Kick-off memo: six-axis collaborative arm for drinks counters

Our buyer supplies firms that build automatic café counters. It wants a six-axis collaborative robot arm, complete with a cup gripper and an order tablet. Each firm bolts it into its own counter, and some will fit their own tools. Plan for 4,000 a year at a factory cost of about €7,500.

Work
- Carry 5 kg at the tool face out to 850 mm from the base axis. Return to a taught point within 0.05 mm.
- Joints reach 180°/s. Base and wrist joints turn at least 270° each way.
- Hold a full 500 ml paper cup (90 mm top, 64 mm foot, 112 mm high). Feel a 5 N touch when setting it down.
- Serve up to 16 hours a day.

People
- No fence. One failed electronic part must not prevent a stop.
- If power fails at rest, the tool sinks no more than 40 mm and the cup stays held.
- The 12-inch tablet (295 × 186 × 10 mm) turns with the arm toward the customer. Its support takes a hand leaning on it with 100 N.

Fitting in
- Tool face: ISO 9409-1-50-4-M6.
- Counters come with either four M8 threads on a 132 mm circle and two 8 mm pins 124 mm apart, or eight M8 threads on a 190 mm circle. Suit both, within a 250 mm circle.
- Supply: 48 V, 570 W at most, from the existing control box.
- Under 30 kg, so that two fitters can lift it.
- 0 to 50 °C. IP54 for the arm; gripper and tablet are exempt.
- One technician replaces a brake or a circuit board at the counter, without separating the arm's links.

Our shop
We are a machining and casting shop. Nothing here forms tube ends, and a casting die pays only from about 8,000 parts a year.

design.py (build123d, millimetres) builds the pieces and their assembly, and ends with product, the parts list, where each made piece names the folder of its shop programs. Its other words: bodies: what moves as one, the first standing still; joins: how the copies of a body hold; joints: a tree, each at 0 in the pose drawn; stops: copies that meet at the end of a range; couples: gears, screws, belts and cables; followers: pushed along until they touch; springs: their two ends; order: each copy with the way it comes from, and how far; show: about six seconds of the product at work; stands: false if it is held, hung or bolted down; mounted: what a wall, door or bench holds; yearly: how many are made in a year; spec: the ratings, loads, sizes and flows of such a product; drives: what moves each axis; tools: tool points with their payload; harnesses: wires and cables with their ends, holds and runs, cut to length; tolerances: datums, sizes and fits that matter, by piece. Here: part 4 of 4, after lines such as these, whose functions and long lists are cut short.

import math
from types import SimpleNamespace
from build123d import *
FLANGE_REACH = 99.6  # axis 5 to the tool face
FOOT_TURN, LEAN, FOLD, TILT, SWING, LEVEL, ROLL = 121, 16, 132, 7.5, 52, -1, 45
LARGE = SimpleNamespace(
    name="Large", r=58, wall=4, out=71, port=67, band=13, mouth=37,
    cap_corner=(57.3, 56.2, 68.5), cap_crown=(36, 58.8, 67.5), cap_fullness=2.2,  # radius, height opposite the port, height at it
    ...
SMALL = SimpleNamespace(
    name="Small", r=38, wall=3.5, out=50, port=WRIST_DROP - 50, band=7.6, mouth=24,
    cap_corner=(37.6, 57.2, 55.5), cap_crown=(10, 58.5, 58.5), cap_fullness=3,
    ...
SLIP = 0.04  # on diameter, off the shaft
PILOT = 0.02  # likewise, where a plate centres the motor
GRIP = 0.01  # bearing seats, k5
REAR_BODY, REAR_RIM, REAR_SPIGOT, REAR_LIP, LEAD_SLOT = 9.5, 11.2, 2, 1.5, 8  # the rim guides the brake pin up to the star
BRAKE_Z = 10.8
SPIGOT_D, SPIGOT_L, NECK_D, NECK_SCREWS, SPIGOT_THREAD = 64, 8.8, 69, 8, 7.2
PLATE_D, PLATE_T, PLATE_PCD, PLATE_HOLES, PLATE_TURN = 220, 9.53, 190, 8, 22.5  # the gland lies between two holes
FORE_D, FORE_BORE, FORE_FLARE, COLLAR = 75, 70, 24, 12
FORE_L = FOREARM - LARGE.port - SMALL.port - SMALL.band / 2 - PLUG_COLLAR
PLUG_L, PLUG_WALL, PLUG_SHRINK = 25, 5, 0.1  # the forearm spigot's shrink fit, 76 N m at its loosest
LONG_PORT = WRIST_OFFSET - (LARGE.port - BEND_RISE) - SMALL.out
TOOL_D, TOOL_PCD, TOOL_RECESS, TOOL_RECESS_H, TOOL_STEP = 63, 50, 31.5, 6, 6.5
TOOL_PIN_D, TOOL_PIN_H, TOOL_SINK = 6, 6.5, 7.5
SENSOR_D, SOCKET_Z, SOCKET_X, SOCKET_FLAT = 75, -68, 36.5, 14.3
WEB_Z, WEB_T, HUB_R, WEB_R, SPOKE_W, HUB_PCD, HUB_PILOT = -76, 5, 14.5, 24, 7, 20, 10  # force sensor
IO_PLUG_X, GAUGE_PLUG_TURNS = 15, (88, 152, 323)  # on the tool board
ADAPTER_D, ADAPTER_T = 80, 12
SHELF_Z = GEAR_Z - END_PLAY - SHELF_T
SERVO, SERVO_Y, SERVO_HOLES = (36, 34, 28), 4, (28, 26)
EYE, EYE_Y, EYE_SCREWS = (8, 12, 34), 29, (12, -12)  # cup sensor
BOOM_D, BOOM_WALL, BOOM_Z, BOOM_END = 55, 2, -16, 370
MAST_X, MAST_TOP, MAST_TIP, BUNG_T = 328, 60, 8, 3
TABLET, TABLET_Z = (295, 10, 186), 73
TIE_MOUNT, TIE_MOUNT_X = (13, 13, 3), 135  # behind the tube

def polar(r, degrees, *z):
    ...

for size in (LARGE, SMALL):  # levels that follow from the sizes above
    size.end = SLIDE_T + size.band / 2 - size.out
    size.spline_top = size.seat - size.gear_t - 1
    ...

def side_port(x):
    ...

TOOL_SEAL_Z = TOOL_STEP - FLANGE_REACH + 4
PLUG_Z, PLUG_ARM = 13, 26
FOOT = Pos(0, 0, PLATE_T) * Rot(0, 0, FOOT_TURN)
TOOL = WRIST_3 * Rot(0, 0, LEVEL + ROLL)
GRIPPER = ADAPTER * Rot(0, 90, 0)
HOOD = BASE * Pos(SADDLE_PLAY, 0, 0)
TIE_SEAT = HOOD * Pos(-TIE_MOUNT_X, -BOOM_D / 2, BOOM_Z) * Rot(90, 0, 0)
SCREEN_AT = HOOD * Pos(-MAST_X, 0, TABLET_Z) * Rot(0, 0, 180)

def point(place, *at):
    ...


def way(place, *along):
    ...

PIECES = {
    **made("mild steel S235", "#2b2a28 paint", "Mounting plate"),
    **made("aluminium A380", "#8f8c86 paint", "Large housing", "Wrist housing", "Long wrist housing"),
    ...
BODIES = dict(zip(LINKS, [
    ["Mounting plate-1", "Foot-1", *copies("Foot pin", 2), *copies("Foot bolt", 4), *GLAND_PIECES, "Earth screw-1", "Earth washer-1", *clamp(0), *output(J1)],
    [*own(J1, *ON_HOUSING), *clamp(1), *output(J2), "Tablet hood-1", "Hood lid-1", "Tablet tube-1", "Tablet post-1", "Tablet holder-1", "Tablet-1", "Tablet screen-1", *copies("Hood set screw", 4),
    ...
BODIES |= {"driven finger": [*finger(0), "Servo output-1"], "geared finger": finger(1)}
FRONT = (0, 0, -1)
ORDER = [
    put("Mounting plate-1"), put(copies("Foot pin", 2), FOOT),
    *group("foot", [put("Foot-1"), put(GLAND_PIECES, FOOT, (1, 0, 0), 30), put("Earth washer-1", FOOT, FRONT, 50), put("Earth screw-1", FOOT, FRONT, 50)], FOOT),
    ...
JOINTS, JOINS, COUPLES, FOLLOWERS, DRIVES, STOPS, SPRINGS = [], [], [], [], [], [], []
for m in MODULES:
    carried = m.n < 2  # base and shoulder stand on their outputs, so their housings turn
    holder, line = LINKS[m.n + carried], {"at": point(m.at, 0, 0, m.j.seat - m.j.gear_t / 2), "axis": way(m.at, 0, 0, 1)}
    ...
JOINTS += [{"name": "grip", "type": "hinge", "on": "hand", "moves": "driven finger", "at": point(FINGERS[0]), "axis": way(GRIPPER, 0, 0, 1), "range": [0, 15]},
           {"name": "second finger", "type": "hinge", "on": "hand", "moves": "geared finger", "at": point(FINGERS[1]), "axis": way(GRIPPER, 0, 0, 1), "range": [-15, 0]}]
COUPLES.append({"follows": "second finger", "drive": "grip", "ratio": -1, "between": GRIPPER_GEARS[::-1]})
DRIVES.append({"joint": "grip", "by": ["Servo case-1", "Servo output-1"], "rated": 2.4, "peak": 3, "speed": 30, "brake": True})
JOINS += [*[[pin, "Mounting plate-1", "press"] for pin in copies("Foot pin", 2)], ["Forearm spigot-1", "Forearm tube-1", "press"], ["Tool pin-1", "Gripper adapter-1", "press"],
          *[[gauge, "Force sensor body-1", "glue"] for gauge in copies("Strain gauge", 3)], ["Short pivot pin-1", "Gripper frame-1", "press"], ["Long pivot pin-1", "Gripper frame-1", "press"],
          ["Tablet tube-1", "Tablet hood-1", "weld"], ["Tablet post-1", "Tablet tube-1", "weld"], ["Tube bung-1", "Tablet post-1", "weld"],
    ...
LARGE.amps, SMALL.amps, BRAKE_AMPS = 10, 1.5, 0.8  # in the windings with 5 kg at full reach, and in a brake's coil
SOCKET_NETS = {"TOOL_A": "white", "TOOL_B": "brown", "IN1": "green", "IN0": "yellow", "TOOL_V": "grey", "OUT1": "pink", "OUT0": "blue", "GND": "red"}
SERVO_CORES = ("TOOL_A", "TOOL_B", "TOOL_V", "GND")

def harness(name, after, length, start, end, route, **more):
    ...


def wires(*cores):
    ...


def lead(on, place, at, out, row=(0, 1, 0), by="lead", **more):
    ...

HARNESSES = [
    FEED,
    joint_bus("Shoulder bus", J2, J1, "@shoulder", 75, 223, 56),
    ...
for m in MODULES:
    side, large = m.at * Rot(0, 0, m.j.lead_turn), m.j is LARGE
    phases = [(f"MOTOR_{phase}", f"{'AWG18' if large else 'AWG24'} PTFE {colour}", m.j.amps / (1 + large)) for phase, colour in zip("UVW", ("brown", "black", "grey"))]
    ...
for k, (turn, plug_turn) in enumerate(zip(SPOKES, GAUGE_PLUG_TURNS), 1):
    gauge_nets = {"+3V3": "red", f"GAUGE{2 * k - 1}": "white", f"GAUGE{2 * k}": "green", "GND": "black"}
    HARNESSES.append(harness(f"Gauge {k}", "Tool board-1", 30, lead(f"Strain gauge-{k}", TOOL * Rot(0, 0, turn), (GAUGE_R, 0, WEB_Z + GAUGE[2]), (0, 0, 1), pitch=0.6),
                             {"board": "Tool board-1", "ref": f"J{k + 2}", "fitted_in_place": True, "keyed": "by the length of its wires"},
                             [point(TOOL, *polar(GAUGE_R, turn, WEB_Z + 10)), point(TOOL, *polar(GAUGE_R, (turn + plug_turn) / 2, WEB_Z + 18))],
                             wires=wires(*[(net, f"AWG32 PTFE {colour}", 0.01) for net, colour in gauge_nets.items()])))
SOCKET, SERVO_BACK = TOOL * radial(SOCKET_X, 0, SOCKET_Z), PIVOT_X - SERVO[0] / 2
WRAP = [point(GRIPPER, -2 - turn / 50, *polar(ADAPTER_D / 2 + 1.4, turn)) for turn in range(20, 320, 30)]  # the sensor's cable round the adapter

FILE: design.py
HARNESSES += [
    harness("Tool socket", "Tool socket-1", 25, lead("Tool socket-1", SOCKET, (0, 0, -7), FRONT, pitch=0.7), {"board": "Tool board-1", "ref": "J2", "fitted_in_place": True},
            [point(TOOL, IO_PLUG_X + 5, 0, SOCKET_Z + 11)], wires=wires(*[(net, f"AWG28 PTFE {colour}", 1 if net in ("TOOL_V", "GND") else 0.1) for net, colour in SOCKET_NETS.items()])),
    harness("Gripper cable", "Tool plug-1", 165, lead("Tool socket-1", SOCKET, (0, PLUG_ARM, PLUG_Z), (0, 1, 0), (1, 0, 0), "M8 8", drawn="Tool plug-1"),
            lead("Servo case-1", GRIPPER, (SERVO_BACK, SERVO_Y, SHELF_Z - 21), (-1, 0, 0)), [point(GRIPPER, *at) for at in ((-46, 70, -12), (-44, 58, -44), (-28, 20, -50))],
            cables=[{"kind": "4x0.25 PUR cable", "d": 4.2, "from": "a", "to": "b",
                     "cores": [[net, str(list(SOCKET_NETS).index(net) + 1), str(pin), SOCKET_NETS[net], 0.8 if pin > 2 else 0.05] for pin, net in enumerate(SERVO_CORES, 1)]}]),
    harness("Cup sensor", "Tool plug-1", 140, lead("Cup sensor-1", GRIPPER, (EYE[0] / 2, EYE_Y + EYE[1] / 2, -6), (0, 1, 0), (1, 0, 0)),
            lead("Servo case-1", GRIPPER, (SERVO_BACK + 5, SERVO_Y + SERVO[1] / 2, SHELF_Z - 8), (0, 1, 0), (1, 0, 0), "mould"),
            [*WRAP[:5], "rim", 143, *WRAP[6:], point(GRIPPER, 0, 38, -30)],
            holds={"rim": {"by": "tape", "on": "Gripper adapter-1", "at": WRAP[5], "along": way(GRIPPER, 0, *polar(1, 260))}},
            cables=[{"kind": "3x0.08 red PVC cable", "d": 2.2, "from": "a", "to": "b",
                     "cores": [[net, str(pin), str(pin), colour, 0.02] for pin, (net, colour) in enumerate((("+12V", "brown"), ("CUP", "black"), ("GND", "blue")), 1)]}]),
    # The tablet's cable runs behind the tube toward the axis, and from there in a loop to the converter under the counter.
    # The loop hangs in the counter's opening, and winds round the foot as the base turns
    {"name": "Tablet", "ends": {"a": lead("Tablet-1", SCREEN_AT, (-TABLET[0] / 2, 0, 110), (-1, 0, 0), (0, 1, 0), "USB-C", exit=[0, 0, -1]),
                                "b": {"by": "open", "at": point(FOOT, polar(PLATE_D / 2 + 15, -20, -PLATE_T)), "out": [0, 0, 1]}},
     "holds": {"post": {"by": "tape", "on": "Tablet post-1", "at": point(SCREEN_AT, 0, BOOM_D / 2 + 2, -40), "along": [0, 0, -1]},
               "outer": {"by": "tape", "on": "Tablet tube-1", "at": point(HOOD, -2 * TIE_MOUNT_X, -BOOM_D / 2 - 2, BOOM_Z), "along": [-1, 0, 0]},
               "inner": {"tie": "Tie mount-1", "at": point(TIE_SEAT, 0, 0, TIE_MOUNT[2] + 1.9), "along": [-1, 0, 0]}},
     "runs": [["a", 290, point(SCREEN_AT, -TABLET[0] / 2 - 8, 10, 5), point(SCREEN_AT, -50, 35, -12), "post", 90, "outer", 135.5, "inner", 640,
               [85, 60, 90], [100, 140, 10], [80, 230, 10], [30, 220, 80], [-15, 150, 70], "b"]],
     "cables": [{"kind": "black USB robot cable", "d": 3.5, "from": "a", "to": "b", "amps": 2}]}]

def fits(*features, datums=()):
    return {"general": "ISO 2768-mK", "features": list(features), **({"datums": [point(Pos(at)) for at in datums]} if datums else {})}


def fit(size, d, z, place=Pos(), **more):
    return {"at": point(place, 0, d / 2, z), "size": size, **more}


def level(r, z, within=0.03):
    return {"at": point(Pos(), 0, r, z), "place": within}


def housing_fits(j, *more):
    return fits(fit("H7", j.gear_d, j.seat - 5), fit("H6", j.front_d, j.seat + 3, position=0.02), fit("H7", j.stator_d, j.stator_top - 3), fit("H6", 2 * j.spigot_r, j.rear - 1, position=0.02),
                level(j.spigot_r + 1.5, j.rear, 0.05), *more, datums=[(0, j.front_d / 2 + 1.2, j.seat), (0, j.gear_d / 2, j.seat - 5)])


def port_socket(port):
    return fit("H7", SPIGOT_D, 2.5, side_port(port))


def module_fits(j):
    """Pilots and bearing seats, and the faces that set the room of wave washer and brake springs, and the motor encoder's gap."""
    shoulder, lip, outer = j.front_top - j.front_bearing[2], j.rear + REAR_BODY - REAR_LIP, j.front_bearing[1]
    return {f"{j.name} front plate": fits(fit("H7", outer, j.front_top - 3, position=0.02), fit("js6", j.front_d - PILOT, j.seat + 0.7), level(outer / 2 - 0.5, shoulder),
                                          datums=[(0, j.front_d / 2 - 2, j.seat), (0, (j.front_d - PILOT) / 2, j.seat + 0.7)]),
            f"{j.name} rear plate": fits(fit("H7", j.rear_bearing[1], j.bearing_z + 3, position=0.02), fit("js6", PILOT - 2 * j.spigot_r, j.rear - 1), level(j.rear_bearing[1] / 2 - 1.5, lip),
                                         level(j.washer_d / 2 + 3, j.rear + REAR_RIM, 0.05),
                                         datums=[(-j.spigot_r - 1.5, 0, j.rear), (PILOT / 2 - j.spigot_r, 0, j.rear - 1)]),
            f"{j.name} motor shaft": fits(level(j.rear_bearing[0] / 2 + 0.7, j.bearing_z), level(j.ring_seat / 2 + 0.25, j.ring_shoulder, 0.05),
                                          level(j.tail_d / 2 + 0.5, j.rear + BRAKE_Z, 0.05), level(j.clip[0] / 2 + 0.15, j.clip_z + j.clip[1], 0.05),
                                          datums=[(0, j.front_bearing[0] / 2 + 0.8, j.front_top), (0, (j.front_bearing[0] + GRIP) / 2, j.front_top - 3)]),
            f"{j.name} cable sleeve": fits(fit("js6", j.ring_bore - PILOT, j.guard_top)),
            f"{j.name} output flange": fits(fit("H7", j.spline_d, j.face + 1), *[fit("h7", SPIGOT_D - SLIP, -j.out)] * (j is SMALL))}


TOLERANCES = {
    "Large housing": housing_fits(LARGE), "Wrist housing": housing_fits(SMALL, port_socket(SMALL.port)), "Long wrist housing": housing_fits(SMALL, port_socket(LONG_PORT)),
    **module_fits(LARGE), **module_fits(SMALL),
    "Forearm tube": fits(fit("H7", FORE_BORE, FORE_L - 10)), "Forearm spigot": fits(fit("h7", SPIGOT_D - SLIP, -SMALL.band / 2), fit("js6", FORE_BORE + PLUG_SHRINK, 10)),
    "Force sensor body": fits(fit("H7", SPIGOT_D, -SMALL.out), fit("H8", TOOL_D + 0.5, TOOL_SEAL_Z, position=0.05), fit("H7", HUB_PILOT, WEB_Z - 2)),
    "Tool flange": fits(fit("H7", TOOL_RECESS, 3 - FLANGE_REACH), fit("h8", TOOL_D, 3 - FLANGE_REACH), fit("h7", HUB_PILOT - SLIP, WEB_Z - WEB_T + 1, position=0.05),
                        fit([-0.01, 0.002], TOOL_PIN_D + 0.01, 3 - FLANGE_REACH, Pos(TOOL_PCD / 2, 0))),  # ISO 9409-1
    "Gripper adapter": fits(fit("h7", TOOL_RECESS - SLIP, ADAPTER_T + 1.5))}


def serve(seconds, base, shoulder, elbow, swing, tip=0, grip=0):
    return {"move": {"base": base, "shoulder": shoulder, "elbow": elbow, "wrist 1": shoulder + elbow + TILT, "wrist 2": 90 - SWING + swing, "wrist 3": tip - LEVEL, "grip": grip},
            "seconds": seconds}


product = {
    "name": "Six-axis collaborative robot arm with cup gripper",
    "yearly": 4000,
    "pieces": PIECES, "bodies": BODIES, "joins": JOINS, "joints": JOINTS, "couples": COUPLES, "followers": FOLLOWERS, "drives": DRIVES, "stops": STOPS, "springs": SPRINGS,
    "tools": [{"on": "Tool flange-1", "at": point(TOOL, 0, 0, -FLANGE_REACH), "payload_kg": 5}],
    "harnesses": HARNESSES, "tolerances": TOLERANCES,
    "order": ORDER,
    "show": [serve(1, 0, 10, 25, -20), serve(2, -185, -5, 50, 30), serve(0.8, -185, -5, 50, 30, 40), serve(0.8, -185, -5, 50, 30),
             serve(2, 0, -10, 25, 0), serve(1, 0, -25, 24, 0), serve(0.8, 0, -25, 24, 0, 0, 12)],
    "stands": False, "mounted": ["Mounting plate-1"],
    "spec": {"grams": 25800, "volts": 48, "watts": 570, "ip": 54, "celsius": [0, 50], "mates": [["Tool flange-1", "PCD 50"], ["Foot-1", "PCD 132"]],
             "loads": [{"on": "Tablet post-1", "newtons": 100, "way": [0, 0, -1], "at": point(HOOD, -MAST_X, 0, MAST_TOP)}]},  # a hand that leans on the tablet
}
